We cut flood banks, orchards and road verges, and we run and repair our own machines.
We want a remote-controlled tracked slope mower, so that nobody has to stand or ride on the bank.

1. Cut 600 mm wide. Cutting height set from the remote, down to 60 mm or less and up to 100 mm or more.
2. Climb, cross and hold on 45 degree banks. Keep up 1.5 km/h on such a climb while cutting. Reach 4.5 km/h on the level and turn on the spot.
3. Work all day far from the mains. A stop to renew its energy takes ten minutes at most. If the main power unit fails, it still travels ten minutes on the level.
4. At most 1,250 mm long, 1,100 mm wide and 750 mm high, to fit our trailers and pass under branches. At most 240 kg, with a mean ground pressure under 15 kPa.
5. Cutter tips no faster than 96.5 m/s, and at rest within 3 s of a stop. Stop button, lost radio or a broken wire must all leave it safe. Radio reach 100 m.
6. Hitting a hidden stump must not bend a shaft. Our crew gets it cutting again within half an hour, with hand tools.
7. Rain, dust, wet clippings and hosing down, from 0 to 35 °C.
8. Our depots charge at 24 V through two-pole 50 A connectors.
9. Wearing parts in standard trade sizes where they exist, changed by our own mechanics.
10. 200 machines a year, at a middle price: neither the cheapest nor a showpiece.
11. We expect a maker of outdoor machinery with the usual means in-house or nearby: casting, moulding, machining, presswork, sheet metal, welding, coating, electronics and assembly.

---

**What a 45 degree bank asks**

The bank sizes nearly everything. My goal for the mass is 198 kg, but the pieces add up to about 217 kg, still to be weighed, so I size with 217. Each track then pulls 217 × 9.81 × 0.707 / 2 = 753 N against the slope. With 12 per cent for rolling that is 840 N. Across the bank, the same weight pushes 1,505 N sideways into the wheels. The engine therefore sits low, between tracks whose centres are 820 mm apart.

**Where the energy comes from**

A pure battery machine is the first option. At a mean of 2 kW, eight hours need 16 kWh, or about 107 kg of lithium cells at 150 Wh/kg. That is nearly half the mass limit, or several packs per machine.

I take a 224 cc petrol engine of 4.4 kW that turns the blade directly. A belt drives a 1,500 W alternator, which charges two 12 V 20 Ah lead-acid batteries. The batteries feed electric track drives at the depots' 24 V, and there is no hydraulic hose to burst on a bank.

**Track drives beside the engine**

The sprocket drives the track at a radius of 86 mm, so 840 N needs 72 N m. An 800 W motor at 3,000 rpm with 25:1 gives only 2.55 × 25 × 0.73 = 47 N m. An 1,100 W motor of 5.25 N m with 20:1 gives 76 N m continuously and 105 N m at peak, or 890 and 1,220 N.

In-line reducers would be more efficient. But two motors with brakes, 262 mm each, leave only 136 mm of the 660 mm between the side plates for both reducers, and nothing for the engine. A worm gearbox lets each motor lie lengthwise. This worm can be back-driven, so each motor has a spring-applied brake of 4 N m. Holding the bank takes at most 753 × 0.086 / 20 = 3.2 N m there.

The sprocket stands high, which keeps the gearbox out of the mud. The price is a wrap of only 70 degrees, with one or two of its nine teeth in mesh. The teeth are therefore 18 mm high and pass right through the 10 mm band. The sprocket is hardened 42CrMo4 plate bolted to a keyed hub, so it is changed alone.

**Tracks and wheels**

The track is a bought 130 mm rubber one with 34 links. Two idlers and three rollers a side are turned from cast nylon. Each runs on two sealed 6204 bearings in steel sleeves, because nylon swells and would lose the bearing's fit. One M12 jack screw per side pushes the front idler squarely through a yoke. It slants by 15 degrees, so that a spanner reaches it above the outer beam.

**Lifting a deck that carries its engine**

With the engine on the frame, a belt or shaft to the blade would have to follow the whole lift. I put engine and alternator on the deck, so the belt keeps its length. The lift then carries about 50 kg.

Four trailing arms, 125 mm long, hang the deck from two cross shafts, and a tie rod keeps it level. The front arms end in slots, so the welded linkage can't bind. The 50 mm actuator swings the arms from 51 to 15 degrees below level, and the blade from 50 to 116 mm above the ground. At worst it pushes 50 × 9.81 × 125 / 76 = 807 N, against its 1,500 N.

The actuator only pushes. Its pin lies at the end of a slot, so a stump can lift the deck, up to stops 68 mm above its lowest place. At the highest setting only 2 mm of that is left.

**Blade, strike and stop**

The tips of a 600 mm blade reach the limit of 96.5 m/s at 3,072 rpm. A setting of 3,050 rpm would leave 22 rpm, too few for a small engine's governor. It is therefore set to 2,900 rpm without load, which gives 91.1 m/s and leaves 172 rpm. The blade is hardened 42CrMo4, 4 mm thick, and clears the side skirts by 10 mm.

A strike must give way before the 25 mm crankshaft yields, at about 700 N m. Two soft M5 bolts shear at about 220 N m, and the clamped faces slip at 150 N m at most. Together that is no more than about 370 N m. At the tip this is 370 / 0.3 = 1,233 N, which bends the shaft at its shoulder with 1,233 × 0.056 = 69 N m, where it would take about 600.

A spring-applied flywheel brake of 6 N m stops the blade. With some 0.05 kg m² turning, 0.05 × 304 / 6 = 2.5 s, before drag helps.

**Sheet metal for 200 a year**

At this volume I avoid dedicated press tools. Frame, deck, hood and box are laser-cut, folded, welded and powder coated. The frame sides are 6 mm S355, the deck 3 mm S235 and the rear box 1.5 and 2 mm DC01. Only the front flaps, 1,000 a year, get an embossing tool. Hubs and axles are turned from C45. Flaps, skirts and a rubber curtain close the deck on all sides.

**Electrics that fail safe**

The rear box holds the electrics on a shelf under the lid, with the batteries below. The stop button breaks the rail that feeds the contactor, track brakes, starter, fuel valve and engine brake. All of these need current to let the machine run. The receiver has its own fail-safe, with two aerials outside the steel.

Motor cables are clipped to the frame and end in keyed plugs. The deck's leads pass clips on a post and hang in a loop, so flexing stays off their terminals. A filter fan in the door blows air out under the lid's rear lip.

**Building and servicing**

The frame comes first, then drives, sprockets, beams and wheels. The tracks are levered on with the idlers drawn back. The deck is built on the bench with its engine and blade, and hung on four pins. Box, bumper, panels, hood and covers follow. In service, the batteries come out one at a time through the rear door. The hood tips forward once its stay and ear bolts are out.

**Check against the brief**

- Cut 600 mm: met. The tracks run outside it, and beside a wall about 197 mm stays uncut.
- Cutting height: met on the level, 50 to 116 mm. On a 45 degree climb at the lowest setting, the deck swings up by about 9 mm until its arms hang plumb, so it cuts at 59 mm. Some 10 N of drag from the grass lifts it past 60 mm, so the climb stays open until a spring holds the deck down; the model has none yet.
- 45 degree bank: missed, for want of a winch. Drive torque has 6 per cent in hand, up to 229 kg, but on assumed rolling and gearbox losses. Both are to be measured, and if they are higher, the motors must grow. Brake torque for holding is met, 4 N m against 3.2. Grip is to be tested: the tread needs a coefficient of 1, which wet grass may not give. I therefore won't release the machine for banks before a winch at the top secures it by a rope to anchor points on its frame, all sized for well over the full 1,505 N. That costs a winch, and time to move it along the bank. The model has neither the winch nor the anchor points. Still to be worked out are what holds the winch at the top, how it keeps the rope taut while the machine drives, and how the rope clears the tracks on a run across the bank, which decides where the anchor points sit. The gearbox's rating at this torque, tipping, and the engine's oil supply at that angle are to be confirmed as well.
- 1.5 km/h while climbing: to be tested. The drives take about 41 A and the controls 5 A, of the alternator's 55 A. That load takes engine power from the blade.
- 4.5 km/h on the level: met, 155 rpm × 0.54 m = 83.7 m/min, or 5.0 km/h. Turning on the spot: met, since the tracks run independently both ways. At a friction coefficient of 1, each needs 2,129 × 0.716 / (4 × 0.82) = 465 N to slew and 128 N to roll, of its 890 N.
- All day away from the mains, with ten-minute energy stops: to be tested. It refuels from a can. The fuel cap lies under a hatch with seven screws, which is a weak spot: quick-release fasteners or a filler flap must replace them.
- Ten minutes without the engine: met by calculation. At 3 km/h it draws about 19 A, and half the batteries' charge lasts half an hour.
- Size: met, 1,131 × 994 × 637 mm over buttons, bolt heads and axle ends.
- Mass: 217 kg by estimate against 240, to be weighed with a full tank and the anchor points before it counts as met.
- Ground pressure: met, 2,129 N / (2 × 716 × 130 mm²) = 11.4 kPa.
- Tip speed: 91.1 m/s at 2,900 rpm without load, 172 rpm below the limit. The governor's accuracy is to be tested, and so are the cut and the alternator's output at that speed. Blade stop in 3 s: to be tested.
- Fail-safe stop: met in the circuit. Lost radio and 100 m reach: to be tested.
- Stump strike and half-hour repair: shaft safe by calculation, both to be tested.
- Hosing down: missed, since the filter fan is IP54, which keeps out splashes but not jets. It needs a fan or hood of IPX5 at least, and a baffle behind the open 5 mm gap under the lid's rear lip. Rain, dust, clippings and heat: to be tested.
- Depot charging: met in voltage and connector, 24 V with a two-pole 50 A connector. The charging lead has a 20 A fuse, and the charging current that the 20 Ah batteries bear is to be confirmed.
- Standard wearing parts: met for bearings, belt and bushes. The track is bought, and its size is to be confirmed as a stock one. Blade, sprocket and wheels are our own parts, and change with hand tools. Mower blades are sold in trade sizes, so the blade misses this until the hub is altered to take one.
- 200 a year: met by the choice of processes. Middle price: not costed.

design.py (build123d, millimetres) builds the pieces and their assembly, and ends with product, the parts list, where each made piece names the folder of its shop programs. Its other words: bodies: what moves as one, the first standing still; joins: how the copies of a body hold; joints: a tree, each at 0 in the pose drawn; stops: copies that meet at the end of a range; loops: pins that close a linkage; couples: gears, screws, belts and cables; followers: pushed along until they touch; cables: drawn only; order: each copy with the way it comes from, and how far; show: about six seconds of the product at work; along: threaded on before the wire is fixed; yearly: how many are made in a year; spec: the ratings, loads, sizes and flows of such a product; drives: what moves each axis; unit: two parts of one bought reducer or screw. Part 1 of 4:

FILE: design.py
"""Remote-controlled tracked slope mower, 600 mm cut: petrol engine on a lifting deck, 24 V track drives."""

import math
from itertools import pairwise

from build123d import *


# The bumper faces -y, and the machine's left side is +x. A pair is (y, z) on an upright plate and (x, y) on a
# level one; a third number rounds that corner.
SIDES = (1, -1)
LOW = (Align.CENTER, Align.CENTER, Align.MIN)
HIGH = (Align.CENTER, Align.CENTER, Align.MAX)
CLEAR = {3: 3.4, 4: 4.5, 5: 5.5, 6: 6.6, 8: 9, 10: 11, 12: 13, 16: 16.5}  # clearance holes
PITCH = {3: 0.5, 4: 0.7, 5: 0.8, 6: 1, 8: 1.25, 10: 1.5, 12: 1.75, 16: 2}  # coarse threads
CLINCH_HOLE, SMALL_CLINCH_HOLE, STANDOFF_HOLE = 8.7, 5.4, 4.2  # for self-clinching nuts M6 and M4, and an M3 standoff
LEAD_IN = 0.6  # chamfer of a hub's bore
SEAM_GAP = 0.02  # each side of a welded corner
SMALL_HOLE = 5  # by which panels hang in the paint shop

# Rubber track 130 x 60 x 34: its cord line is 2040 long round the wheels, and 9 pitches round the sprocket
TRACK_X, TRACK_W, TRACK_LINKS = 410, 130, 34
BAND_T, TREAD_H, HORN_H = 10, 13, 16
HORN_X, HORN_W = 13, 10  # two rows of guide horns
TOOTH_WINDOW = (14, 26)
TREAD = [(9, -6), (33, -19), (62, -8), (62, 17), (33, 8), (9, 19)]  # one chevron block

# Idlers and road rollers
IDLER_R, ROLLER_R, WHEEL_W = 70, 50, 70
IDLER_Z, ROLLER_Z = TREAD_H + BAND_T + IDLER_R, TREAD_H + BAND_T + ROLLER_R
FRONT_IDLER_Y, REAR_IDLER_Y = -370, 346
ROLLER_Y, ROLLER_STEP = -26, 105
AXLES = [(FRONT_IDLER_Y, IDLER_Z), (REAR_IDLER_Y, IDLER_Z), *((ROLLER_Y + k * ROLLER_STEP, ROLLER_Z) for k in (-1, 0, 1))]
WHEEL_GROOVE_W, WHEEL_GROOVE_H = 42, 18
WHEEL_DISH, WHEEL_RIM = 4, 10
BEARING_BORE, BEARING_D, BEARING_W = 20, 47, 14  # 6204-2RS
BEARING_SEAT, BEARING_OUT = BEARING_D - 0.02, 31  # N7, for an outer ring that turns
SLEEVE_D, SLEEVE_BORE, SLEEVE_L, SLEEVE_FLANGE = 53, 42, 17, (60, 2)  # a knurled steel sleeve round each bearing
WHEEL_BORE, WHEEL_SWELL = SLEEVE_D - 0.08, 0.3  # nylon grows with heat and wet: room under the flanges, which shut the wheel in
BEARING_IN = BEARING_OUT - BEARING_W
JOURNAL, COLLAR_D, SPACER_BORE = BEARING_BORE - 0.01, 28, 20.5
AXLE_THREAD, AXLE_END, AXLE_WASHER = 16, 30, (17, 30, 3)
AXLE_BOLT = (12, 28)  # thread and drilled depth in the inner end

# Track tensioner: one screw on the track's middle line, slanted so that its head stands above the outer beam
IDLER_SLIDE, JACK_SLANT = (-12, 22), 15  # the slot, from the drawn place
JACK_D, JACK_L, JACK_DOG = 12, 70, (9, 7)
YOKE_X, YOKE_T, YOKE_H, YOKE_BACK, YOKE_BEND = 41.5, 5, 45, 80, 7.5
YOKE_EYE, YOKE_SEAT = COLLAR_D + 1, JACK_DOG[0] + 0.5
JACK_LUG_AT, JACK_LUG_T, JACK_LUG_END, JACK_LUG_R = 109, 12, (-44, -14), 14
JACK_LUG_BOLTS, JACK_LUG_TAP = (-37, -21), (6, 18)

# Main frame
FRAME_X, FRAME_T, FRAME_BEND, FRAME_TOP, FRAME_FRONT, FRAME_REAR = 336, 6, 10, 367, -508, 320
FRAME_IN, FRAME_FLANGE, FRAME_NOSE = FRAME_X - FRAME_T, 44, (234, 350)
FRAME_BELLY = [(-450, 198, 20), (-260, 198, 20), (-200, 138, 20), (290, 138, 15), (FRAME_REAR, 170, 15)]
CROSS_TUBE, UPPER_TUBE, TUBE_WALL = 40, 30, 2
CROSS_TUBES = [(y, FRAME_TOP - FRAME_T - FRAME_BEND - CROSS_TUBE / 2) for y in (-450, FRAME_REAR - CROSS_TUBE / 2)]
UPPER_TUBE_L = 510
UPPER_TUBE_AT = (FRAME_REAR - UPPER_TUBE / 2, 436)
POST_X, POST_W, POST_T, POST_Z = 245, 40, 10, (281, 485)

# Track frames
INNER_T, OUTER_T, OUTER_X = 5, 4, 472
BEAM_IN, BEAM_OUT = FRAME_X + INNER_T - TRACK_X, OUTER_X - OUTER_T - TRACK_X  # the beams' faces, from the track's middle
BEAM_TOP, BEAM_FLANGE, BEAM_FLANGE_Y = 119, 19, (-335, 300)
BEAM_LOWER = [(-402, 60, 18), (-345, 44, 20), (330, 44, 20), (380, 62, 18)]
BEAM_SLITS, BEAM_SLIT = [(-215, 57), (215, 57)], (90, 10)
INNER_UPPER = [(380, 122, 15), (305, 208, 15), (-190, 208, 15), (-255, 124, 20), (-402, 124, 18)]
INNER_WINDOW_AT, INNER_WINDOW = (215, 95), (110, 36)
BEAM_BOLTS = [(-20, 160), (272, 160)]
COVER_POSTS, COVER_POST_D, COVER_T = [(-124, 184), (160, 190)], 16, 3
COVER_STOP, COVER_STOP_Y = (16, 3, 26), -326
COVER = [(55, 338, 6), (178, 338, 4), (326, 194, 4), (326, 179, 3), (-242, 159, 3), (-247, 122, 3), (-372, 122, 3), (-372, 151, 4)]
COVER_SLOTS, COVER_SLOT = [(-42 + 44 * k, 203 + 2 * k) for k in range(4)], (16, 34, 42)  # width, height, slant
COVER_EYE = [(104, 195, 1), (146, 197, 1), (134, 224, 1)]
COVER_HOLES, COVER_HOLE = [(99, 294), (153, 290), (180, 272), (132, 313), (275, 190), (-280, 150), (-304, 160)], 6

# Track drives: 1100 W brushless motor, worm gearbox of the NMRV 050 pattern
DRIVE_Y, DRIVE_Z, WORM_DROP, WORM_RATIO = 135, 298, 50, 20
GEAR_FACE, GEAR_HUB, GEAR_PILOT, GEAR_CIRCLE, GEAR_INPUT = 43.5, 46, 70, 85, 80
GEAR_X, GEAR_HOLE = FRAME_IN - GEAR_FACE, 8.4
MOTOR_W, MOTOR_L, MOTOR_CIRCLE, MOTOR_SHAFT, BRAKE_L = 80, 220, 90, 19, 42
MOTOR_NM, MOTOR_PEAK_NM, MOTOR_TOP_RPM, WORM_EFFICIENCY = 5.25, 7.2, 3100, 0.73
SHAFT_D, SHAFT_FIT, SHAFT_COLLAR = 25, 0.02, 32
KEY, KEY_T1, KEY_T2 = (40, 8, 7), 4, 3.3  # DIN 6885 A
SPROCKET_TEETH, SPROCKET_R, SPROCKET_T, TOOTH_H, TOOTH_W = 9, 81, 10, 18, (22.5, 16)
HUB_D, HUB_FLANGE, HUB_FLANGE_T, HUB_CIRCLE, HUB_Z = 44, 92, 12, 70, (-29, 17)  # along the axis, from the track's middle
SHAFT_SHOULDERS = (GEAR_X + GEAR_HUB - TRACK_X, HUB_Z[0])
SHAFT_ENDS = (GEAR_X - GEAR_HUB + 2 - TRACK_X, HUB_Z[1] - 2)
SHAFT_KEYS = (GEAR_X - TRACK_X, -7)
SPROCKET_HOLE, SPROCKET_HOLE_R, TOOTH_R = 20, 61, 3
END_TAP, END_WASHER_T = 30, 4

# Deck lift: two cross shafts, four trailing arms and a tie rod
PIVOTS = [(-399, 272), (250, 242)]
PIVOT_ROD, LIFT_TUBE, LIFT_WALL, LIFT_BUSH = 20, 30, 4, (23, 21.5, 30, 1.5)  # bush: outside, length, flange, its thickness
ROD_SHIM, ROD_FIT = (10.5, 30, 1), 0.05  # a shim at each end of a rod takes up the welded frame's width; the rod is ground, to be f7 over its zinc
LIFT_HALF, LIFT_SEAT, PIVOT_ROD_L, ROD_THREAD = FRAME_IN - 3, 24, 2 * (FRAME_IN - ROD_SHIM[2]), (10, 28)
ARM_L, ARM_ANGLE, ARM_T, ARM_HUB_R, ARM_END_R = 125, -51, 6, 22, 15
ARM_SLOT, ARM_SLOT_ANGLE = (15, 10.3), 33  # level at half lift
PIN_D, PIN_L, PIN_BUSH, PIN_PLAY, PIN_HOLE = 10, 10, (12, 7, 18, 1), 1, 8.3
LEVER_END_R, RAM_LUG_H = 12, 22
LUG_X, LUG_T, LUG_W, LUG_R = 254, 5, 48, 17
TIE_X, TIE_LEVER, TIE_ANGLE, TIE_W, TIE_T, TIE_PLAY = 212, 55, 62, 24, 8, 0.5
RAM_X, RAM_LEVER, RAM_ANGLE, RAM_TILT = 150, 80, 132, 60
RAM_CLOSED, RAM_STROKE, RAM_EYE, RAM_PIN, RAM_PIN_L, FORK_T = 155, 50, 20, 8, 30, 4
RAM_NEWTONS, RAM_SPEED = 1500, 6
FLOAT_ANGLE, FLOAT_PIN_L, FLOAT_SPACER = 40, 50, (8.4, 14, 10)  # the actuator only pushes: its pin lies at the end of a slot, and the deck can ride up
DECK_RISE, DECK_STOP, DECK_STOP_Y = 68, (36, 40, 10), -70

# Deck; its sizes count from the blade's axis on the top face
BLADE_Y, DECK_Z, DECK_T, SKIRT_H = -60, 116, 3, 96
DECK_FRONT, DECK_REAR, APRON_X, BULGE_X, APRON_Y, BULGE_Y = -447, 425, 270, 313, 220, 110
FRONT_LIP, REAR_LIP, SKIRT_NOSE = 20, 34, (38, 72)
LIP_HOLE_AT, SKIRT_HOLE_AT = (-238, -12), (-416, -13)
FLAPS, FLAP_STEP, FLAP_AT, FLAP_ROD = 5, 106.7, (-432, -17), 10
FLAP_ROD_THREAD, EYE_D, EYE_WALL, EYE_L = (6, 20), 15, 2.2, FLAP_STEP - 0.4
FLAP_T, FLAP_HOLE, FLAP_HOLE_AT, RELIEF_DEEP, RELIEF_SLOPE, RELIEF_R = 2, 9, (0, -61), 3, 45, 2.5
FLAP_EDGE = [(50, -EYE_D / 2, 1), (50, -84, 3), (27, -84, 2), (18, -76, 2), (8, -76, 2), (3, -80, 2)]
FLAP_RELIEF = [(15, -30, 6), (15, -14, 7), (40, -14, 7), (40, -71, 7), (23, -71, 7), (8, -45, 10)]
CURTAIN_T, CURTAIN_TOP, CLAMP_W, CLAMP_T, CURTAIN_BOLTS, CURTAIN_BOLT_Z = 4, -8, 24, 3, (-225, -75, 75, 225), -22
CURTAIN_SPACER_D, SOFT_R = 12, 3
CUT, BLADE_T, BLADE_ROOT, BLADE_TIP, BLADE_Z = 600, 4, 84, 56, -62
BLADE_EDGE, BLADE_BEVEL, WING, WING_ANGLE, BLADE_RPM = 110, 30, (90, 24), 24, 2900
ENGINE_CIRCLE, CRANK_D, CRANK_SHOULDER, CRANK_END, CRANK_HOLE = 203, 25, -8, -59, 70
CRANK_THREAD, CRANK_PITCH = 9.525, 25.4 / 24  # 3/8-24 UNF
BLADE_HUB_D, BLADE_FLANGE_T, BLADE_MIDDLE, WING_ROOT = 76, 8, 45, 38
BLADE_BORE, BLADE_PILOT, BLADE_WASHER = 38, (37.85, BLADE_T - 0.3), (10, 50, 8)
SHEAR_BOLT_R, SHEAR_HOLE = 31, 5.3
BELT_Z, BELT_W, BELT_H, BELT_PITCH_H = -19, 13, 8, 3.3  # section A
PULLEY_W, GROOVE_H, GROOVE_ANGLE, ENGINE_PULLEY, ALTERNATOR_PULLEY = 20, 12, 34, 100, 71  # grooves to ISO 4183
EXHAUST_AT, EXHAUST_D, EXHAUST_HOLE, EXHAUST_Z = (-150, -175), 22, 36, -15
ALTERNATOR_Y, ALTERNATOR_EAR_X, ALTERNATOR_EAR_T, ALTERNATOR_SHAFT, ALTERNATOR_SLIDE = 172, 80, 10, 17, 20
SMALL_KEY, SMALL_KEY_T1, SMALL_KEY_T2 = (16, 5, 5), 3, 2.3
RIB_X, RIB_Y, RIB_Z, RIB_FLANGE = 112, (-125, 320), -42, 32  # a ladder of ribs under engine and alternator
CROSS_RIB_T, CROSS_RIB_END, GUARD_T = 5, (100, 18), 2
GUARD_BOLTS = [(s * (RIB_X + 18), sum(RIB_Y) / 2 + k * 192) for s in SIDES for k in SIDES]  # their heads stand clear of the path of the blade's wings
CABLE_POST_X, CABLE_POST_T, CLIP_Z = -185, 5, 155
CABLE_POST = [(132, 0), (168, 0), (172, 128, 10), (203, 141, 5), (203, 169, 5), (98, 169, 5), (98, 141, 5), (128, 128, 10)]
CLIPS = {"engine": (7, 108), "starter": (13, 138), "alternator": (13, 180)}  # cable's diameter, y
MOTOR_CABLE = 17
CLIP_W, CLIP_WALL, CLIP_LEGS, CLIP_REACH = 12, 2.3, 1.8, {7: 12, 13: 15, MOTOR_CABLE: 27}

# Bumper; its sizes count from the middle of its upper front edge
BUMPER_Y, BUMPER_Z, BUMPER_T, BUMPER_BEND, BUMPER_H, BUMPER_WAIST = -540, 405, 3, 6, 121, (254, 275, 104)
BUMPER_X, WING_TIP, WING_END, RIM_W, RIM_MIDDLE_W = 349, (448, 96), 133, 20, 28
WING_WINDOW, WING_WINDOW_AT = (55, 43), (70, -62)
MOUNT_X, MOUNT_Z, CUP_D, CUP_WALL = 310, (-87, -138), 38, 2
TAB_W, TAB_T, TAB_Z = 48, 4, (-60, -151)
STRIP_X, STRIP_T, STRIP_LOW, STRIP_TOP, STRIP_BOLT = 244, 2, -52, 4, (209, -21)
SHELF_X, SHELF_Y, UPSTAND_X, UPSTAND_H = 167, 45, 120, 25
HINGE_X, HINGE_PIN, HINGE_H, HINGE_PLAY = 208, (6, 70), 14, 0.5
HINGE_LUG_T, HINGE_EYE_R, HINGE_STEM = 4, 7, (9, 20, -2)  # stem: front, rear, and the underside of its neck
HINGE_SEAT = HINGE_PIN[0] - 0.02  # reamed under size, so that the pin is always tight
KNUCKLE_FLATS, KNUCKLE_BORE, KNUCKLE_SCREW_SPAN = 16, 6.2, 48

# Hood; its sizes count from the middle of the crease, along the sloping top
HOOD_Y, HOOD_Z, HOOD_SLOPE, HOOD_T = -266, 560, 3, 2
HOOD_EDGE = [(246, 0), (254, 166), (298, 296), (298, 552)]
HOOD_FOOT, HOOD_LIP, LIP_X, NOTCH = (-543, 426), 16, 170, (114, 53)
HEM, CHEEK_HEM, CHEEK_NOTCH, NOSE_RELIEF, STAY_SLANT = 30, 19, (42, 28), 16, 10
NOSE_FOLD, CHEEK_FOLD, RAIL_FOLD = 60, 50, 46
HOOD_OPENING = [(95, 130, 20), (212, 330, 20), (212, 515, 20)]
HOOD_VENTS, HOOD_VENT_STEP, HOOD_VENT, HOOD_VENT_Y = 10, 18.5, (34, 6), 45
RAIL_SLOT, RAIL_SLOT_Y, RAIL_SLOT_DROP = (135, 4), 400, 18
EAR_FRONT, EAR_LOW, EAR_BOLTS = 150, 500, [(182, 519), (258, 519)]
STAY_Y, STAY_W, STAY_TIP = (-403, -187), 28, 314
HATCH_T, HATCH_H, HATCH_FOLD = 1.5, 24, 45
HATCH_EDGE = [(109, 118), (226, 321), (226, 526)]
HATCH_SIDE_BOLTS, HATCH_FRONT_BOLT, HATCH_FOOT, HATCH_FLANGE = [(264, 342), (264, 512)], (102, 80), (24, 11), 11
HAND_SLOT, HAND_SLOT_Y = (104, 32), 460
RIM_SLOT_W, RIM_SLOT_DROP, RIM_SLOT_END = 6, 14, 15
INSERT_WINDOW, INSERT_BOLTS = [(76, 163, 2), (128, 236, 2)], [(79, 150), (138, 250)]
INSERT_EDGE = [(88, 138, 8), (160, 262, 8)]
INSERT_SLOTS, INSERT_SLOT_STEP, INSERT_SLOT = 5, 29, (46, 6, 100)

# Side panels
PANEL_X, PANEL_T, SHOULDER_W, SHOULDER_DROP = 325, 2, 48, 36
PANEL_FRONT, PANEL_REAR, PANEL_LOW, LOW_SHOULDER_Z, KNEE_Y = -510, 285, FRAME_TOP + 2, 416, (-385, -213)
PANEL_LOWER = [(PANEL_REAR, 465, 3), (-160, 448, 6), (-272, PANEL_LOW, 4)]
PANEL_BOLTS, PANEL_HOLE_AT, LOUVRE_HOLE_AT = [(-332, 384), (-294, 384), (-100, 510), (80, 518)], (-186, 501), (216, 456)
SHOULDER_X = PANEL_X - PANEL_T - SHOULDER_W / 2
LOUVRE_Y, LOUVRE_FLANGE, LOUVRE_BOLT_X, LOUVRE_BOLT_Y = (-350, 258), 28, 307, (-255, -20, 228)
LOUVRE_UPPER = [(258, 468, 3), (274, 476, 3), (274, 533, 4), (62, 531, 4), (62, 474, 6), (-82, 468, 6), (-82, 523, 4), (-118, 523, 4),
                (-118, 467, 6), (-178, 464, 6), (-276, 398, 6), (-350, 398, 4)]
LOUVRES, LOUVRE_FIRST, LOUVRE_STEP, LOUVRE = 10, (-178, 409), 41, (88, 7, 35)

# Rear box; its sizes count from the middle of its lower front edge
BOX_Y, BOX_Z, BOX_X, BOX_DEEP, BOX_H, BOX_T = FRAME_REAR + POST_T, 265, 345, 212, 372, 1.5
BOX_EAVE, BOX_SLOPE, BOX_RIM, BACK_RIM = 288, 44, 368, 360
LID_LIP, LID_PLAY, LID_VENT, LID_SCREWS = 27, 0.4, 5, [(20, 355), (117, 355)]
SHELL_T, BOX_BOLT_Z = 2, (38, 202)
BOSS = (12, 17, 6, 13)  # outside, length, thread, drilled depth: for door and battery strap
DOORWAY, DOORWAY_R, DOOR_Z, DOOR_T = (610, 190), 8, 122, 2
DOOR, DOOR_R = (666, 244), 6
DOOR_BOLTS = [(160 * k, DOOR_Z + s * (DOORWAY[1] / 2 + 14)) for k in range(-2, 3) for s in SIDES]
FOAM_T, FOAM_SET = 6, 4  # free and fitted: squeezed by a third
FAN_AT, FAN_FRAME, FAN_CUT, FAN_HOLES, FAN_DEEP = (-200, DOOR_Z), 122, 92, 108, 48
DRAINS, DRAIN_D = [(s * 325, y) for s in SIDES for y in (20, 192)], 5
SIDE_COVER_Z, SIDE_COVER_SCREWS = 185, [(26, 228), (26, 328), (180, 200), (180, 270)]
SIDE_WINDOW_AT, SIDE_WINDOW = (103, 255), (114, 90)
END_PLATE, END_PLATE_AT, END_PLATE_T, RIVET_INSET = (146, 136), (129, 79), 2, 8
SADDLE_AT, SADDLE_SPAN, RIVET_D, RIVET_HOLE = (70, 312), 44, 4, 4.2
SOCKET_Z, SOCKET_PLAY, LARGE, SMALL = 222, 0.4, 40, 20  # the sockets' threads
SOCKETS = {"Motor": (LARGE, [(s * 291, 155) for s in SIDES]), "Power": (LARGE, [(-30, SOCKET_Z), (-95, SOCKET_Z)]),
           "Lift": (SMALL, [(60, SOCKET_Z)]), "Engine": (SMALL, [(-155, SOCKET_Z)])}
GLAND_AT, FRONT_AERIAL_AT = (-205, SOCKET_Z), (-282, 236)
SWITCH_HOLE, SWITCH_Z, AERIAL_HOLE = 22.4, 264, 6.7
STOP_X, KEY_X, METER_X, LAMP_X, ISOLATOR_X, AERIAL_X = 250, 165, 110, 55, -122, -290

# Inside the box: the electrics on a shelf under the lid, the batteries on the floor against the front wall
PLATE_X, PLATE_Y, PLATE_Z, PLATE_T, PLATE_FLANGE = 334, (6, 128), 272, 3, (290, 25)
PLATE_MIDDLE = sum(PLATE_Y) / 2
BRACKET_X, BRACKET_W, BRACKET_H, BRACKET_T = 316, 36, (30, 14), 2
PLATE_BOLTS = [(s * BRACKET_X, PLATE_MIDDLE + k * 38) for s in SIDES for k in SIDES]
DRIVER_AT, DRIVER, DRIVER_HOLES = (-210, PLATE_MIDDLE), (176, 116, 52), (164, 90)
BOARD_AT, BOARD, BOARD_HOLES, BOARD_STANDOFF = (205, PLATE_MIDDLE), (190, 100, 1.6), (180, 90), 10
BOARD_PLUGS = {"lamp": (-78, 42), "meter": (-66, 42), "fan": (-53, 42), "supply": (-36, 40), "contactor": (-17, 41), "engine": (18, 41), "stop": (37, 41),
               "brakes": (55, 39), "lift": (73, 41), "driver": (66, -42), "receiver": (44, -42)}
RECEIVER_AT, RECEIVER, RECEIVER_HOLES = (50, 34), (46, 28, 14), 58
CONTACTOR_AT, CONTACTOR, CONTACTOR_HOLES = (-68, 39), (56, 54, 50), 70
FUSE_AT, FUSE, FUSE_HOLES, FUSE_PITCH = (-6, 99), (190, 50, 26), 206, (30, 24)
FUSE_WAYS = ("battery", "control", "charge", "alternator", "starter", "drives")
UNIT_FOOT_T = 3
BATTERY, TRAY_T, TRAY_LIP, TRAY_PLAY = (181, 77, 167), 2, 16, 0.5
BATTERY_Y, BATTERY_Z = SHELL_T + FOAM_SET + BATTERY[1] / 2, SHELL_T + TRAY_T
STRAP_W, STRAP_TOP, STRAP_FOOT, STRAP_TAB = 30, BATTERY_Z + BATTERY[2] + FOAM_SET + TRAY_T, (217, 10), (64, 38)
STRAP_BOLTS, PAD_L = [(s * 203, STRAP_TOP - STRAP_W / 2) for s in SIDES], 60
PLUG_AT, PLUG, PLUG_HOLES = (-309, 290), (48, 37, 16), 19


def polar(length, angle, start=(0, 0)):
    return start[0] + length * math.cos(math.radians(angle)), start[1] + length * math.sin(math.radians(angle))


def mirrored(corners):
    """A symmetric outline from its +x half."""
    return [*corners, *((-c[0], *c[1:]) for c in reversed(corners))]


def square(side):
    """The places of four screws on a circle of that diameter."""
    return [polar(side / 2, 45 + 90 * k) for k in range(4)]


def corners_of(at, size):
    return [(at[0] + i * size[0] / 2, at[1] + j * size[1] / 2) for i in SIDES for j in SIDES]


def ends_of(at, span):
    return [(at[0] + i * span / 2, at[1]) for i in SIDES]


DECK_PINS = [polar(ARM_L, ARM_ANGLE, p) for p in PIVOTS]
TIE_PINS = [polar(TIE_LEVER, TIE_ANGLE, p) for p in PIVOTS]
RAM_NOSE = polar(RAM_LEVER, RAM_ANGLE, PIVOTS[1])
RAM_TAIL = polar(RAM_CLOSED, RAM_TILT, RAM_NOSE)
ENGINE_BOLTS = [polar(ENGINE_CIRCLE / 2, 30 + 120 * k) for k in range(3)]
BOARD_SCREWS = [(i * BOARD_HOLES[0] / 2, j * BOARD_HOLES[1] / 2) for i in (-1, 0, 1) for j in SIDES]
BOARD_POSTS = [(BOARD_AT[0] + x, BOARD_AT[1] + y) for x, y in BOARD_SCREWS]
END_RIVETS, SADDLE_RIVETS = corners_of(END_PLATE_AT, [v - 2 * RIVET_INSET for v in END_PLATE]), ends_of(SADDLE_AT, SADDLE_SPAN)
BOX_BOLTS = [(s * POST_X, z) for s in SIDES for z in BOX_BOLT_Z]
UNIT_SCREWS = [*corners_of(DRIVER_AT, DRIVER_HOLES), *ends_of(RECEIVER_AT, RECEIVER_HOLES), *ends_of(CONTACTOR_AT, CONTACTOR_HOLES),
               *ends_of(FUSE_AT, FUSE_HOLES)]
PLUG_SCREWS = [(PLUG_AT[0], PLUG_AT[1] + i * PLUG_HOLES / 2) for i in SIDES]
HATCH_BOLTS = [*mirrored([HATCH_FRONT_BOLT, *HATCH_SIDE_BOLTS]), (0, HATCH_FRONT_BOLT[1])]
SWITCHES = [(x, SWITCH_Z) for x in (STOP_X, KEY_X, LAMP_X, METER_X, ISOLATOR_X)]
FAN_SCREWS = corners_of(FAN_AT, (FAN_HOLES, FAN_HOLES))
JACK_BOLTS = [polar(v, JACK_SLANT + 90, polar(JACK_LUG_AT, JACK_SLANT, AXLES[0])) for v in JACK_LUG_BOLTS]
KNUCKLE_AT = (HOOD_FOOT[0] + HOOD_T + KNUCKLE_FLATS / 2, BUMPER_Z + HINGE_H)
TOP = Plane.XY.rotated((HOOD_SLOPE, 0, 0))  # the hood's top face, in the hood
ACROSS = Plane(origin=(0, 0, 0), x_dir=(1, 0, 0), z_dir=(0, -1, 0))  # (x, z), seen from the front


def shoulder_z(y):
    """The upper shoulder of a side panel runs parallel to the hood's top."""
    return HOOD_Z + (y - HOOD_Y) * math.tan(math.radians(HOOD_SLOPE)) - SHOULDER_DROP / math.cos(math.radians(HOOD_SLOPE))


SHOULDER = [(PANEL_FRONT, PANEL_LOW), (PANEL_FRONT, LOW_SHOULDER_Z), (KNEE_Y[0], LOW_SHOULDER_Z), (KNEE_Y[1], shoulder_z(KNEE_Y[1])),
            (PANEL_REAR, shoulder_z(PANEL_REAR))]
STAY_SEATS = [Plane.XY.offset(LOW_SHOULDER_Z).shift_origin((0, STAY_Y[0], LOW_SHOULDER_Z)), Plane((0, STAY_Y[1], shoulder_z(STAY_Y[1])), TOP.x_dir, TOP.z_dir)]


# ---------------------------------------------------------------- sketching and folding

def outline(corners):
    """A flat face through corners (u, v), or (u, v, radius) where one is rounded."""
    spots, turns = [Vector(c[0], c[1]) for c in corners], []
    for k, p in enumerate(spots):
        radius = corners[k][2] if len(corners[k]) > 2 else 0
        back, on = (spots[k - 1] - p).normalized(), (spots[(k + 1) % len(spots)] - p).normalized()
        half = math.radians(back.get_angle(on)) / 2
        reach = radius / math.tan(half)
        turns.append([p + back * reach, p + (back + on).normalized() * radius * (1 / math.sin(half) - 1), p + on * reach] if radius else [p])
    edges = [Edge.make_three_point_arc(*turn) for turn in turns if len(turn) > 1]
    edges += [Edge.make_line(a[-1], b[0]) for a, b in pairwise([*turns, turns[0]]) if (a[-1] - b[0]).length > 1e-6]
    face = Face(Wire(edges))
    return face if face.normal_at().Z > 0 else -face


def meet(a, b, c):
    """The point that three planes share."""
    p, q, r = a.z_dir, b.z_dir, c.z_dir
    return (q.cross(r) * p.dot(a.origin) + r.cross(p) * q.dot(b.origin) + p.cross(q) * r.dot(c.origin)) / p.dot(q.cross(r))


def folded_from(face, a, b, angle):
    """The plane of a flange that is folded down by angle along a to b, with the face on the left of that line."""
    along = (Vector(b) - Vector(a)).normalized()
    return Plane(a, along, face.z_dir.rotate(Axis((0, 0, 0), along), angle))


def cut_x(x):
    return Plane.YZ.offset(x)


def cut_y(y):
    return Plane.XZ.offset(-y)


class Wall:
    """One flat wall of a folded piece: its corners in space, each (x, y, z) or (x, y, z, radius)."""

    def __init__(self, corners, outward):
        self.corners = [Vector(*tuple(c)[:3]) for c in corners]
        self.plane = Plane(self.corners[0], (self.corners[1] - self.corners[0]).normalized(), outward)
        self.face = self.whole = outline([(*self.flat(p), *tuple(c)[3:]) for p, c in zip(self.corners, corners)])

    def flat(self, p):
        return (p - self.plane.origin).dot(self.plane.x_dir), (p - self.plane.origin).dot(self.plane.y_dir)

    def holds(self, p):
        return abs((p - self.plane.origin).dot(self.plane.z_dir)) < 1e-4 and self.whole.is_inside(self.flat(p))

    def inward(self, a, b):
        """Square to the edge a-b, into the wall; None if that is no edge of it."""
        across = self.plane.z_dir.cross(b - a).normalized()
        ways = [w for w in (across, -across) if all(self.holds(a + (b - a) * f + w * 0.01) for f in (0.3, 0.7))]
        return ways[0] if len(ways) == 1 else None

    def trim(self, a, b, depth, relief=0.0):
        """Takes a strip off along a-b; where the wall runs on past an end, a relief notch frees the bend."""
        along, inward = (b - a).normalized(), self.inward(a, b)
        strips = [(a, b, depth)]
        for end, way in ((a, -along), (b, along)):
            runs_on = self.holds(end + way * 0.5 + inward * 0.001)
            strips.append((end, end + way * ((relief or depth) if runs_on else 6 * depth), depth + relief * runs_on))
        self.face = self.face.cut(*(outline([self.flat(v) for v in (p - inward, q - inward, q + inward * d, p + inward * d)]) for p, q, d in strips))
        self.face = self.face.faces().sort_by(SortBy.AREA)[-1]

    def span(self, start, along, length):
        """From where to where the trimmed wall reaches along a line."""
        ends = [[self.plane.from_local_coords(Vector(v)) - start for v in edge.vertices()] for edge in self.face.edges()]
        spans = [sorted(p.dot(along) for p in pair) for pair in ends if all(p.cross(along).length < 1e-4 for p in pair)]
        return max(spans, key=lambda s: min(s[1], length) - max(s[0], 0))


def normal_of(corners):
    spots = [Vector(*tuple(c)[:3]) for c in corners]
    return sum((a.cross(b) for a, b in pairwise([*spots, spots[0]])), Vector()).normalized()


def folded(t, outward, base, *flanges, radius=None, beside=()):
    """A piece folded from sheet of thickness t. The walls are given on the face that looks outward; a flange hangs by its
    first two corners on an edge of an earlier wall. Other edges that walls share, or share with those beside, are seams."""
    radius = radius or t
    normal = normal_of(base)
    walls, bends = [Wall(base, normal * math.copysign(1, normal.dot(Vector(outward))))], []
    for corners in flanges:
        a, b = (Vector(*tuple(c)[:3]) for c in corners[:2])
        parent = next(w for w in walls if w.inward(a, b) is not None)
        leaves, enters = -parent.inward(a, b), Wall(corners, normal_of(corners)).inward(a, b)
        axis, angle = leaves.cross(enters).normalized(), leaves.get_angle(enters)
        walls.append(Wall(corners, parent.plane.z_dir.rotate(Axis((0, 0, 0), axis), angle)))
        face_r = -(radius + t) if enters.dot(parent.plane.z_dir) < 0 else radius
        setback = abs(face_r) * math.tan(math.radians(angle / 2))
        bends.append((parent, walls[-1], a, b, leaves, enters, axis, angle, face_r, setback))
    others = [Wall(corners, normal_of(corners)) for corners in beside]
    for wall in walls:
        for other in walls + others:
            if other is wall or any({wall, other} == {bend[0], bend[1]} for bend in bends):
                continue
            for a, b in pairwise([*wall.corners, wall.corners[0]]):
                if all(any((p - q).length < 1e-4 for q in other.corners) for p in (a, b)) and other.inward(a, b) is not None:
                    corner = math.radians(wall.inward(a, b).get_angle(other.inward(a, b)))
                    wall.trim(a, b, t / math.tan(corner / 2) + (0.15 if other in walls else SEAM_GAP))
    for parent, child, a, b, *_, setback in bends:
        parent.trim(a, b, setback, relief=t)
        child.trim(a, b, setback)
    solids = [Solid.extrude(wall.plane * wall.face, -wall.plane.z_dir * t) for wall in walls]
    for parent, child, a, b, leaves, enters, axis, angle, face_r, setback in bends:
        along, length, start = (b - a).normalized(), (b - a).length, a - leaves * setback
        (p0, p1), (c0, c1) = parent.span(start, along, length), child.span(a + enters * setback, along, length)
        low, high = max(0, c0, p0 + (t / 2 if p0 > 1e-3 else 0)), min(length, c1, p1 - (t / 2 if p1 < length - 1e-3 else 0))
        down = -parent.plane.z_dir * t
        section = Face(Wire.make_polygon([start + along * low, start + along * high, start + along * high + down, start + along * low + down]))
        solids.append(Solid.revolve(section, angle, Axis(start + parent.plane.z_dir * face_r, axis)))
    return solids[0].fuse(*solids[1:], tol=1e-5).clean()


def upright(corners, x=0):
    """Corners (y, z) of a wall that stands along the machine."""
    return [(x, *c) for c in corners]


def level(corners, z=0):
    return [(c[0], c[1], z, *c[2:]) for c in corners]


def flange(a, b, way, radius=0):
    """A square flange on the edge a-b."""
    return [a, b, (*(Vector(b) + Vector(way)), radius), (*(Vector(a) + Vector(way)), radius)]


def strip(path, half):
    """The walls of a strip, half as wide to each side, that is folded along a path of (y, z)."""
    return [[(-half, *a), (half, *a), (half, *b), (-half, *b)] for a, b in pairwise(path)]


def other_hand(corners):
    return [(-tuple(c)[0], *tuple(c)[1:]) for c in corners]


def right_hand(piece):
    with BuildPart() as twin:
        add(piece)
        mirror(about=Plane.YZ, mode=Mode.REPLACE)
    return twin.part


def turned(profile):
    """A solid of revolution about z from corners (radius, z)."""
    with BuildPart() as solid:
        with BuildSketch(Plane.XZ):
            add(outline(profile))
        revolve(axis=Axis.Z)
    return solid.part


def drilled(d, depth):
    """A blind hole down from z = 0, with the point of its drill."""
    return turned([(0, 0), (d / 2, 0), (d / 2, -depth), (0, -depth - 0.3 * d)])


def facing(at, way, x_dir=None):
    """A place whose z points that way."""
    return Plane(origin=Vector(at), x_dir=x_dir, z_dir=Vector(way)).location


# ---------------------------------------------------------------- main frame

def make_frame_side_left():
    """Origin on the outer face. It carries the gearbox, the lift shafts, the track frame and the bumper."""
    low, high = FRAME_NOSE
    first = FRAME_FRONT + FRAME_TOP - high
    web = upright([(FRAME_FRONT, high), (FRAME_FRONT, low), *FRAME_BELLY, (FRAME_REAR, FRAME_TOP), (first, FRAME_TOP)])
    inward = (-FRAME_FLANGE, 0, 0)
    with BuildPart() as side:
        add(folded(FRAME_T, (1, 0, 0), web, flange(web[-1], web[-2], inward, 5), flange(web[0], web[1], inward, 5), radius=FRAME_BEND))
        with BuildSketch(Plane.YZ):
            with Locations((DRIVE_Y, DRIVE_Z)):
                Circle(GEAR_PILOT / 2 + 0.2)
                with Locations(square(GEAR_CIRCLE)):
                    Circle(GEAR_HOLE / 2)
            with Locations(*PIVOTS, *COVER_POSTS, *BEAM_BOLTS):
                Circle(CLEAR[10] / 2)
        extrude(amount=-FRAME_T, mode=Mode.SUBTRACT)
        with BuildSketch(ACROSS.offset(-FRAME_FRONT)):
            with Locations([(MOUNT_X - FRAME_X, BUMPER_Z + z) for z in MOUNT_Z]):
                Circle(CLEAR[8] / 2)
        extrude(amount=-FRAME_T, mode=Mode.SUBTRACT)
        with BuildSketch(Plane.XY.offset(FRAME_TOP)):
            with Locations([(LOUVRE_BOLT_X - FRAME_X, y) for y in LOUVRE_BOLT_Y]):
                Circle(6 / 2)  # M6
        extrude(amount=-FRAME_T, mode=Mode.SUBTRACT)
    return side.part


def make_frame_side_right():
    with BuildPart() as side:
        add(right_hand(make_frame_side_left()))
        with BuildSketch(Plane.XY.offset(FRAME_TOP)):
            with Locations([(x + FRAME_X, y) for x, y in PLUG_SCREWS]):
                Circle(3 / 2)  # M3, for the charging plug
        extrude(amount=-FRAME_T, mode=Mode.SUBTRACT)
    return side.part


def square_tube(size, length):
    with BuildPart() as tube:
        with BuildSketch(Plane.YZ):
            RectangleRounded(size, size, 2 * TUBE_WALL)
            RectangleRounded(size - 2 * TUBE_WALL, size - 2 * TUBE_WALL, TUBE_WALL, mode=Mode.SUBTRACT)
        extrude(amount=length / 2, both=True)
    return tube.part


def make_cross_tube():
    return square_tube(CROSS_TUBE, 2 * FRAME_IN)


def make_upper_tube():
    return square_tube(UPPER_TUBE, UPPER_TUBE_L)


def make_rear_post():
    """Flat bar, tapped M8: the rear box is bolted to it from inside"""
    with BuildPart() as post:
        Box(POST_W, POST_T, POST_Z[1] - POST_Z[0], align=LOW)
        with BuildSketch(ACROSS):
            with Locations([(0, BOX_Z + z - POST_Z[0]) for z in BOX_BOLT_Z]):
                Circle(8 / 2)
        extrude(amount=POST_T, both=True, mode=Mode.SUBTRACT)
    return post.part


def make_deck_stop():
    """A deck that rides up over a stump ends here, and the frame takes the load"""
    with BuildPart() as stop:
        Box(*DECK_STOP, align=LOW)
    return stop.part


def make_actuator_lug():
    """Origin at the actuator's rear pin; two stand on the upper tube"""
    reach, rise = UPPER_TUBE_AT[0] - UPPER_TUBE / 2 - RAM_TAIL[0], UPPER_TUBE_AT[1] - RAM_TAIL[1]
    low, high = rise - RAM_LUG_H / 2, rise + RAM_LUG_H / 2
    with BuildPart() as lug:
        with BuildSketch(Plane.YZ):
            add(outline([(reach, low), (reach, high), (-LEVER_END_R, high, 10), (-LEVER_END_R, low, 10)]))
            Circle(PIN_HOLE / 2, mode=Mode.SUBTRACT)
        extrude(amount=FORK_T / 2, both=True)
    return lug.part


# ---------------------------------------------------------------- track frames

def axle_holes(thread):
    with BuildSketch() as holes:
        with Locations(AXLES[1:]):
            Circle(CLEAR[thread] / 2)
        with Locations(polar(sum(IDLER_SLIDE) / 2, JACK_SLANT, AXLES[0])):
            SlotCenterToCenter(IDLER_SLIDE[1] - IDLER_SLIDE[0], CLEAR[thread], rotation=JACK_SLANT)
    return holes.sketch


def make_inner_beam():
    with BuildPart() as beam:
        with BuildSketch(Plane.YZ):
            add(outline([*BEAM_LOWER, *INNER_UPPER]))
            add(axle_holes(AXLE_BOLT[0]), mode=Mode.SUBTRACT)
            with Locations(*COVER_POSTS, *BEAM_BOLTS):
                Circle(CLEAR[10] / 2, mode=Mode.SUBTRACT)
            with Locations(JACK_BOLTS):
                Circle(CLEAR[6] / 2, mode=Mode.SUBTRACT)
            with Locations(INNER_WINDOW_AT):  # mud falls out here
                SlotOverall(*INNER_WINDOW, mode=Mode.SUBTRACT)
        extrude(amount=INNER_T / 2, both=True)
    return beam.part


def make_outer_beam_left():
    """Origin on the outer face."""
    front, rear = BEAM_FLANGE_Y
    ends = BEAM_TOP - 2 * OUTER_T
    web = upright([(rear, BEAM_TOP), (front, BEAM_TOP), (front, ends + 4), (BEAM_LOWER[0][0], ends + 4, 18), *BEAM_LOWER, (BEAM_LOWER[-1][0], ends + 4, 18),
                   (rear, ends + 4)])
    with BuildPart() as beam:
        add(folded(OUTER_T, (1, 0, 0), web, flange(web[0], web[1], (-BEAM_FLANGE, 0, 0), 4)))
        with BuildSketch(Plane.YZ):
            add(axle_holes(AXLE_THREAD))
            with Locations(BEAM_SLITS):
                SlotOverall(*BEAM_SLIT)
        extrude(amount=-OUTER_T, mode=Mode.SUBTRACT)
    return beam.part


def make_outer_beam_right():
    return right_hand(make_outer_beam_left())


def jack_lug_blank():
    (low, high), r = JACK_LUG_END, JACK_LUG_R
    arch = mirrored([(3 * r, low, 5), (r, low / 2, 5)])
    hump = mirrored([(3 * r - 2, high, 5), (r, r, 8)])
    with BuildPart() as blank:
        with BuildSketch():
            add(outline([(BEAM_IN, low), *reversed(arch), (BEAM_OUT, low), (BEAM_OUT, high), *hump, (BEAM_IN, high)]))
            Circle(JACK_D / 2, mode=Mode.SUBTRACT)
        extrude(amount=JACK_LUG_T / 2, both=True)
    return blank.part


def make_jack_lug():
    """A bridge from beam to beam, welded to the outer and bolted to the inner; origin in its M12 for the jack screw"""
    with BuildPart() as lug:
        add(jack_lug_blank())
        with Locations([facing((BEAM_IN, v, 0), (-1, 0, 0)) for v in JACK_LUG_BOLTS]):
            add(drilled(*JACK_LUG_TAP), mode=Mode.SUBTRACT)
    return lug.part


def make_idler_yoke():
    """Flat bar. It pushes the front axle at both sides of the wheel, and so keeps it square; the jack screw's dog centres it"""
    half = YOKE_H / 2
    back = level(mirrored([(YOKE_X, -half), (YOKE_X, half)]), YOKE_BACK)
    leg = flange(back[0], back[1], (0, 0, -YOKE_BACK - half))
    with BuildPart() as yoke:
        add(folded(YOKE_T, (0, 0, 1), back, leg, other_hand(leg), radius=YOKE_BEND))
        Cylinder(YOKE_EYE / 2, 2 * YOKE_X, rotation=(0, 90, 0), mode=Mode.SUBTRACT)
        Cylinder(YOKE_SEAT / 2, YOKE_BACK, align=LOW, mode=Mode.SUBTRACT)
    return yoke.part


def make_cover_stop():
    """It stands on the outer beam, and keeps the cover's nose off the idler"""
    width, t, height = COVER_STOP
    with BuildPart() as stop:
        with BuildSketch(ACROSS):
            add(outline([(0, 0), (0, height, 2), (-width / 2, height, 2), (-width, 0)]))
        extrude(amount=t / 2, both=True)
    return stop.part


def tapped_rod(d, length, thread, depth):
    with BuildPart() as rod:
        Cylinder(d / 2, length)
        with Locations([facing((0, 0, s * length / 2), (0, 0, s)) for s in SIDES]):
            add(drilled(thread, depth), mode=Mode.SUBTRACT)
    return rod.part


COVER_POST_L = OUTER_X - COVER_T - FRAME_X - INNER_T


def make_cover_post():
    return tapped_rod(COVER_POST_D, COVER_POST_L, *ROD_THREAD)


def make_track_cover():
    width, height, slant = COVER_SLOT
    slot = [(i * width / 2 + j * height / 2 / math.tan(math.radians(slant)), j * height / 2, 1) for i, j in ((-1, -1), (1, -1), (1, 1), (-1, 1))]
    with BuildPart() as cover:
        with BuildSketch(Plane.YZ):
            add(outline(COVER))
            add(outline(COVER_EYE), mode=Mode.SUBTRACT)
            with Locations(COVER_SLOTS):
                add(outline(slot), mode=Mode.SUBTRACT)
            with Locations(COVER_POSTS):
                Circle(CLEAR[10] / 2, mode=Mode.SUBTRACT)
            with Locations(COVER_HOLES):
                Circle(COVER_HOLE / 2, mode=Mode.SUBTRACT)
        extrude(amount=COVER_T / 2, both=True)
    return cover.part


def axle_profile():
    """From the inner end to the outer: collar, journal for two 6204 bearings, M16."""
    thread, collar, journal, step = AXLE_THREAD / 2, COLLAR_D / 2, JOURNAL / 2, BEAM_OUT - 1
    outer = step + AXLE_END
    return [(collar - 0.5, BEAM_IN), (collar, BEAM_IN + 0.5), (collar, -BEARING_OUT),
            (journal, -BEARING_OUT), (journal, step - 1), (journal - 0.6, step), (thread, step), (thread, outer - 1.5), (thread - 1.5, outer)]


def make_axle():
    profile = axle_profile()
    with BuildPart() as axle:
        add(turned([(0, profile[0][1]), *profile, (0, profile[-1][1])]))
        with Locations(facing((0, 0, BEAM_IN), (0, 0, -1))):
            add(drilled(*AXLE_BOLT), mode=Mode.SUBTRACT)
    return axle.part


def spacer(length):
    r, bore = COLLAR_D / 2, SPACER_BORE / 2
    return turned([(bore, 0), (r, 0), (r, length - 0.5), (r - 0.5, length), (bore + 0.5, length), (bore, length - 0.5)])


def make_bearing_spacer():
    return spacer(2 * BEARING_IN)


def make_wheel_spacer():
    return spacer(BEAM_OUT - BEARING_OUT)


def sleeve_profile():
    """From the inner end, over the knurl, to the flange; z = 0 is the flange's outer face."""
    r, (flange_d, t) = SLEEVE_D / 2, SLEEVE_FLANGE
    return [(r - 1, -SLEEVE_L), (r, 1 - SLEEVE_L), (r, -t), (flange_d / 2, -t), (flange_d / 2, 0)]


def sleeve_bore():
    seat, bore = BEARING_SEAT / 2, SLEEVE_BORE / 2
    return [(seat + LEAD_IN, 0), (seat, -LEAD_IN), (seat, -BEARING_W), (bore, -BEARING_W), (bore, -SLEEVE_L)]


def make_bearing_sleeve():
    """The bearing's seat is of steel, and keeps its fit in heat and wet; the knurl keys it in the nylon"""
    return turned([*sleeve_profile(), *sleeve_bore()])


def wheel_profile(r):
    """One half: a rim beside the track's horns, a dished face, the bore for a sleeve."""
    face, root, bore, dish = WHEEL_W / 2, r - WHEEL_GROOVE_H, WHEEL_BORE / 2, BEARING_OUT - SLEEVE_FLANGE[1] - WHEEL_SWELL
    return [(root, WHEEL_GROOVE_W / 2), (r, WHEEL_GROOVE_W / 2), (r, face - 2), (r - 2, face), (r - WHEEL_RIM, face), (r - WHEEL_RIM - WHEEL_DISH, dish),
            (bore + 0.8, dish), (bore, dish - 0.8)]


def wheel(r):
    half = wheel_profile(r)
    return turned([*half, *((p, -z) for p, z in reversed(half))])


def make_idler():
    return wheel(IDLER_R)


def make_roller():
    return wheel(ROLLER_R)


# ---------------------------------------------------------------- track drives

def keyway(d, key, depth):
    """The keyway of a hub, toward +x."""
    with BuildSketch() as slot:
        Rectangle(d / 2 + depth, key[1], align=(Align.MIN, Align.CENTER))
    return slot.sketch


def shaft_profile():
    r, collar = (SHAFT_D - SHAFT_FIT) / 2, SHAFT_COLLAR / 2
    (inner, outer), (first, second) = SHAFT_ENDS, SHAFT_SHOULDERS
    return [(r - 1, inner), (r, inner + 1), (r, first), (collar, first), (collar, second), (r, second), (r, outer - 1), (r - 1, outer)]


def make_drive_shaft():
    with BuildPart() as shaft:
        add(turned([(0, SHAFT_ENDS[0]), *shaft_profile(), (0, SHAFT_ENDS[1])]))
        with Locations([facing((0, 0, z), (0, 0, s)) for z, s in zip(SHAFT_ENDS, (-1, 1))]):
            add(drilled(10, END_TAP), mode=Mode.SUBTRACT)
        with BuildSketch(Plane.YZ.offset(SHAFT_D / 2 - KEY_T1)):
            with Locations([(0, z) for z in SHAFT_KEYS]):
                SlotOverall(*KEY[:2], rotation=90)
        extrude(amount=KEY_T1, mode=Mode.SUBTRACT)
    return shaft.part


def hub_profile():
    r, rim, (inner, outer), seat = HUB_D / 2, HUB_FLANGE / 2, HUB_Z, -SPROCKET_T / 2
    return [(r - 1, inner), (r, inner + 1), (r, seat - HUB_FLANGE_T), (rim, seat - HUB_FLANGE_T), (rim, seat), (r, seat), (r, outer - 1), (r - 1, outer)]


def bored(profile, d):
    """Closes an outer profile by a bore with a lead-in at each end."""
    low, high = profile[0][1], profile[-1][1]
    return [*profile, (d / 2 + LEAD_IN, high), (d / 2, high - LEAD_IN), (d / 2, low + LEAD_IN), (d / 2 + LEAD_IN, low)]


def make_sprocket_hub():
    with BuildPart() as hub:
        add(turned(bored(hub_profile(), SHAFT_D)))
        with BuildSketch():
            add(keyway(SHAFT_D, KEY, KEY_T2))
            with Locations(square(HUB_CIRCLE)):
                Circle(8 / 2)  # M8
        extrude(amount=-HUB_Z[0], both=True, mode=Mode.SUBTRACT)
    return hub.part


def make_sprocket():
    """The track rides on the root circle. The teeth fill its windows with square flanks, which don't lift it, and taper beyond the band."""
    (root, tip), knee, top = TOOTH_W, SPROCKET_R + BAND_T, SPROCKET_R + TOOTH_H
    flank = [(SPROCKET_R - 2, root / 2), (knee, root / 2, 20), (top, tip / 2, TOOTH_R)]
    with BuildPart() as sprocket:
        with BuildSketch():
            Circle(SPROCKET_R)
            with PolarLocations(0, SPROCKET_TEETH):
                add(outline([*flank, *((u, -v, *r) for u, v, *r in reversed(flank))]))
            with PolarLocations(SPROCKET_HOLE_R, SPROCKET_TEETH):
                Circle(SPROCKET_HOLE / 2, mode=Mode.SUBTRACT)
            Circle(HUB_D / 2 + 0.15, mode=Mode.SUBTRACT)
            with Locations(square(HUB_CIRCLE)):
                Circle(CLEAR[8] / 2, mode=Mode.SUBTRACT)
        extrude(amount=SPROCKET_T / 2, both=True)
    return sprocket.part


# ---------------------------------------------------------------- deck lift

def make_pivot_rod():
    return tapped_rod(PIVOT_ROD - ROD_FIT, PIVOT_ROD_L, *ROD_THREAD)


def make_lift_tube():
    with BuildPart() as tube:
        Cylinder(LIFT_TUBE / 2, 2 * LIFT_HALF)
        Cylinder(LIFT_TUBE / 2 - LIFT_WALL, 2 * LIFT_HALF, mode=Mode.SUBTRACT)
        with Locations([facing((0, 0, s * LIFT_HALF), (0, 0, s)) for s in SIDES]):
            Cylinder(LIFT_BUSH[0] / 2, LIFT_SEAT, align=HIGH, mode=Mode.SUBTRACT)  # H7 seat of a bush
            Cone(LIFT_BUSH[0] / 2, LIFT_BUSH[0] / 2 + LEAD_IN, LEAD_IN, align=HIGH, mode=Mode.SUBTRACT)
    return tube.part

def lever(length, end_r, eye, t):
    """A tapered lever along x that is welded on a lift tube; eye is the sketch of the opening for its pin."""
    slant = math.degrees(math.acos((ARM_HUB_R - end_r) / length))
    hub, end = polar(ARM_HUB_R, slant), polar(end_r, slant, (length, 0))
    with BuildPart() as plate:
        with BuildSketch():
            with BuildLine():
                Line(hub, end)
                ThreePointArc(end, (length + end_r, 0), (end[0], -end[1]))
                Line((end[0], -end[1]), (hub[0], -hub[1]))
                ThreePointArc((hub[0], -hub[1]), (-ARM_HUB_R, 0), hub)
            make_face()
            Circle(LIFT_TUBE / 2 + 0.1, mode=Mode.SUBTRACT)
            with Locations((length, 0)):
                add(eye, mode=Mode.SUBTRACT)
        extrude(amount=t / 2, both=True)
    return plate.part


def make_lift_arm():
    """The rear arms place the deck."""
    return lever(ARM_L, ARM_END_R, Circle(PIN_BUSH[0] / 2), ARM_T)


def make_front_arm():
    """The front arms only carry it: their greased slots take up the tolerances of the welded parts, so that the linkage can't bind."""
    return lever(ARM_L, ARM_END_R, SlotOverall(*ARM_SLOT, rotation=ARM_SLOT_ANGLE), ARM_T)


def make_tie_lever():
    return lever(TIE_LEVER, LEVER_END_R, Circle(PIN_HOLE / 2), LUG_T)


def make_actuator_lever():
    """The deck's weight holds the end of the slot against the actuator's pin; a stump lifts the deck, and the slot runs past the pin."""
    near, far = Vector(RAM_LEVER, 0), Vector(polar(RAM_LEVER, -FLOAT_ANGLE))
    with BuildPart() as plate:
        with BuildSketch():
            add(Face(loop([(0, 0, ARM_HUB_R), (far.X, far.Y, LEVER_END_R), (near.X, near.Y, LEVER_END_R)], 0)))
            Circle(LIFT_TUBE / 2 + 0.1, mode=Mode.SUBTRACT)
            SlotCenterPoint((near + far) / 2, far, PIN_HOLE, mode=Mode.SUBTRACT)
        extrude(amount=FORK_T / 2, both=True)
    return plate.part


def make_tie_rod():
    length = math.dist(*PIVOTS)
    with BuildPart() as rod:
        with BuildSketch():
            SlotCenterToCenter(length, TIE_W)
            with GridLocations(length, 0, 2, 1):
                Circle(PIN_BUSH[0] / 2, mode=Mode.SUBTRACT)
        extrude(amount=TIE_T / 2, both=True)
    return rod.part


# ---------------------------------------------------------------- deck

DECK_EDGE = [(APRON_X, DECK_FRONT), (APRON_X, -APRON_Y), (BULGE_X, -BULGE_Y), (BULGE_X, BULGE_Y), (APRON_X, APRON_Y), (APRON_X, DECK_REAR)]


def make_deck():
    """A flat apron with a lip at each end; it swells round the blade"""
    top = level(mirrored([DECK_EDGE[0], *((*c, 2 * DECK_T) for c in DECK_EDGE[1:-1]), DECK_EDGE[-1]]))
    with BuildPart() as deck:
        add(folded(DECK_T, (0, 0, 1), top, flange(top[0], top[-1], (0, 0, -FRONT_LIP)), flange(top[5], top[6], (0, 0, -REAR_LIP))))
        with BuildSketch():
            Circle(CRANK_HOLE / 2)
            with Locations(ENGINE_BOLTS):
                Circle(CLEAR[8] / 2)
            with Locations((0, ALTERNATOR_Y)):  # slots, to set the belt
                SlotCenterToCenter(ALTERNATOR_SLIDE, 44, rotation=90)
                with GridLocations(2 * ALTERNATOR_EAR_X, 0, 2, 1):
                    SlotCenterToCenter(ALTERNATOR_SLIDE, CLEAR[8], rotation=90)
            with Locations(EXHAUST_AT):  # the tail pipe passes with an air gap
                Circle(EXHAUST_HOLE / 2)
        extrude(amount=-DECK_T, mode=Mode.SUBTRACT)
        with BuildSketch(ACROSS.offset(-DECK_FRONT)):
            with Locations(LIP_HOLE_AT):
                Circle(SMALL_HOLE / 2)
        extrude(amount=-DECK_T, mode=Mode.SUBTRACT)
        with BuildSketch(ACROSS.offset(-DECK_REAR)):
            with Locations([(x, CURTAIN_BOLT_Z) for x in CURTAIN_BOLTS]):
                Circle(CLINCH_HOLE / 2)
        extrude(amount=DECK_T, mode=Mode.SUBTRACT)
    return deck.part


def make_deck_skirt_left():
    top, low, nick = -DECK_T, -SKIRT_H, DECK_T + 1
    front, rear = DECK_FRONT + DECK_T, DECK_REAR - DECK_T
    (drop, run), knees = SKIRT_NOSE, DECK_EDGE[1:-1]
    nose = upright([(-APRON_Y, top), (-APRON_Y, low), (front + run, low, 15), (front, -drop, 5), (front, top - nick), (front + nick, top)], APRON_X)
    bulge = [[(*a, top), (*a, low), (*b, low), (*b, top)] for a, b in pairwise(knees)]
    tail = upright([(APRON_Y, top), (APRON_Y, low), (rear, low, 10), (rear, top - nick), (rear - nick, top)], APRON_X)
    with BuildPart() as skirt:
        add(folded(DECK_T, (1, 0, 0), nose, *bulge, tail))
        with BuildSketch(cut_x(APRON_X)):
            with Locations(FLAP_AT):
                Circle(CLEAR[6] / 2)
            with Locations(SKIRT_HOLE_AT):
                Circle(SMALL_HOLE / 2)
        extrude(amount=-DECK_T, mode=Mode.SUBTRACT)
    return skirt.part


def make_deck_skirt_right():
    return right_hand(make_deck_skirt_left())


def cross_rib(half):
    """It carries the engine's weight out to the skirts, and tapers so that the clippings pass"""
    run, end = CROSS_RIB_END
    with BuildPart() as rib:
        with BuildSketch(ACROSS):
            add(outline(mirrored([(half, -DECK_T), (half, -end, 3), (half - run, RIB_Z, 30)])))
        extrude(amount=CROSS_RIB_T / 2, both=True)
    return rib.part


def make_front_rib():
    slope = (BULGE_X - APRON_X) / (APRON_Y - BULGE_Y)
    return cross_rib(BULGE_X - slope * (CROSS_RIB_T - RIB_Y[0] - BULGE_Y) - DECK_T * math.hypot(1, slope))


def make_rear_rib():
    return cross_rib(APRON_X - DECK_T)


def make_side_rib():
    """An angle beside the engine's feet, from rib to rib; origin in the middle of its inner face"""
    half = (RIB_Y[1] - RIB_Y[0]) / 2
    web = upright(mirrored([(half, -DECK_T), (half, RIB_Z)]))
    with BuildPart() as rib:
        add(folded(DECK_T, (-1, 0, 0), web, flange(web[1], web[2], (RIB_FLANGE, 0, 0))))
        with Locations([(x - RIB_X, y - sum(RIB_Y) / 2) for x, y in GUARD_BOLTS if x > 0]):
            Cylinder(CLINCH_HOLE / 2, -RIB_Z, align=HIGH, mode=Mode.SUBTRACT)
    return rib.part


def deck_lug(pin):
    """Origin at its pin."""
    foot = DECK_Z - pin[1]
    with BuildPart() as lug:
        with BuildSketch(Plane.YZ):
            add(outline([(-LUG_W / 2, foot), (LUG_W / 2, foot), (LUG_R, LUG_R, 12), (-LUG_R, LUG_R, 12)]))
            Circle(PIN_HOLE / 2, mode=Mode.SUBTRACT)
        extrude(amount=LUG_T / 2, both=True)
    return lug.part


def make_front_lug():
    return deck_lug(DECK_PINS[0])


def make_rear_lug():
    return deck_lug(DECK_PINS[1])


def make_cable_post():
    """It carries the clips that take the flexing of the deck's cables off their terminals; tapped M5"""
    with BuildPart() as post:
        with BuildSketch(Plane.YZ):
            add(outline(CABLE_POST))
            with Locations([(y + CLIP_REACH[d], CLIP_Z) for d, y in CLIPS.values()]):
                Circle(5 / 2, mode=Mode.SUBTRACT)
        extrude(amount=-CABLE_POST_T)
    return post.part


FLAP_ROD_L = 2 * (APRON_X - DECK_T)


def make_flap_rod():
    return tapped_rod(FLAP_ROD, FLAP_ROD_L, *FLAP_ROD_THREAD)


def under_flap(depth):
    """A block whose top is the flap's front face (depth 0) or its back (depth FLAP_T), with the sunk relief."""
    top = FLAP_T / 2 - depth
    with BuildSketch(Plane.XY.offset(top)) as relief:
        add(outline(mirrored(FLAP_RELIEF)))
        if depth:
            offset(amount=depth * math.tan(math.radians(RELIEF_SLOPE / 2)))
    with BuildPart() as block:
        with Locations((0, FLAP_EDGE[1][1] / 2, top)):
            Box(140, 120, 20, align=HIGH)
        extrude(relief.sketch, amount=-RELIEF_DEEP, taper=90 - RELIEF_SLOPE, mode=Mode.SUBTRACT)
        fillet(block.faces().sort_by(Axis.Z)[-1].inner_wires()[0].edges(), RELIEF_R + FLAP_T - depth)
        fillet(block.edges().filter_by_position(Axis.Z, top - RELIEF_DEEP - 0.01, top - RELIEF_DEEP + 0.01), RELIEF_R + depth)
    return block.part
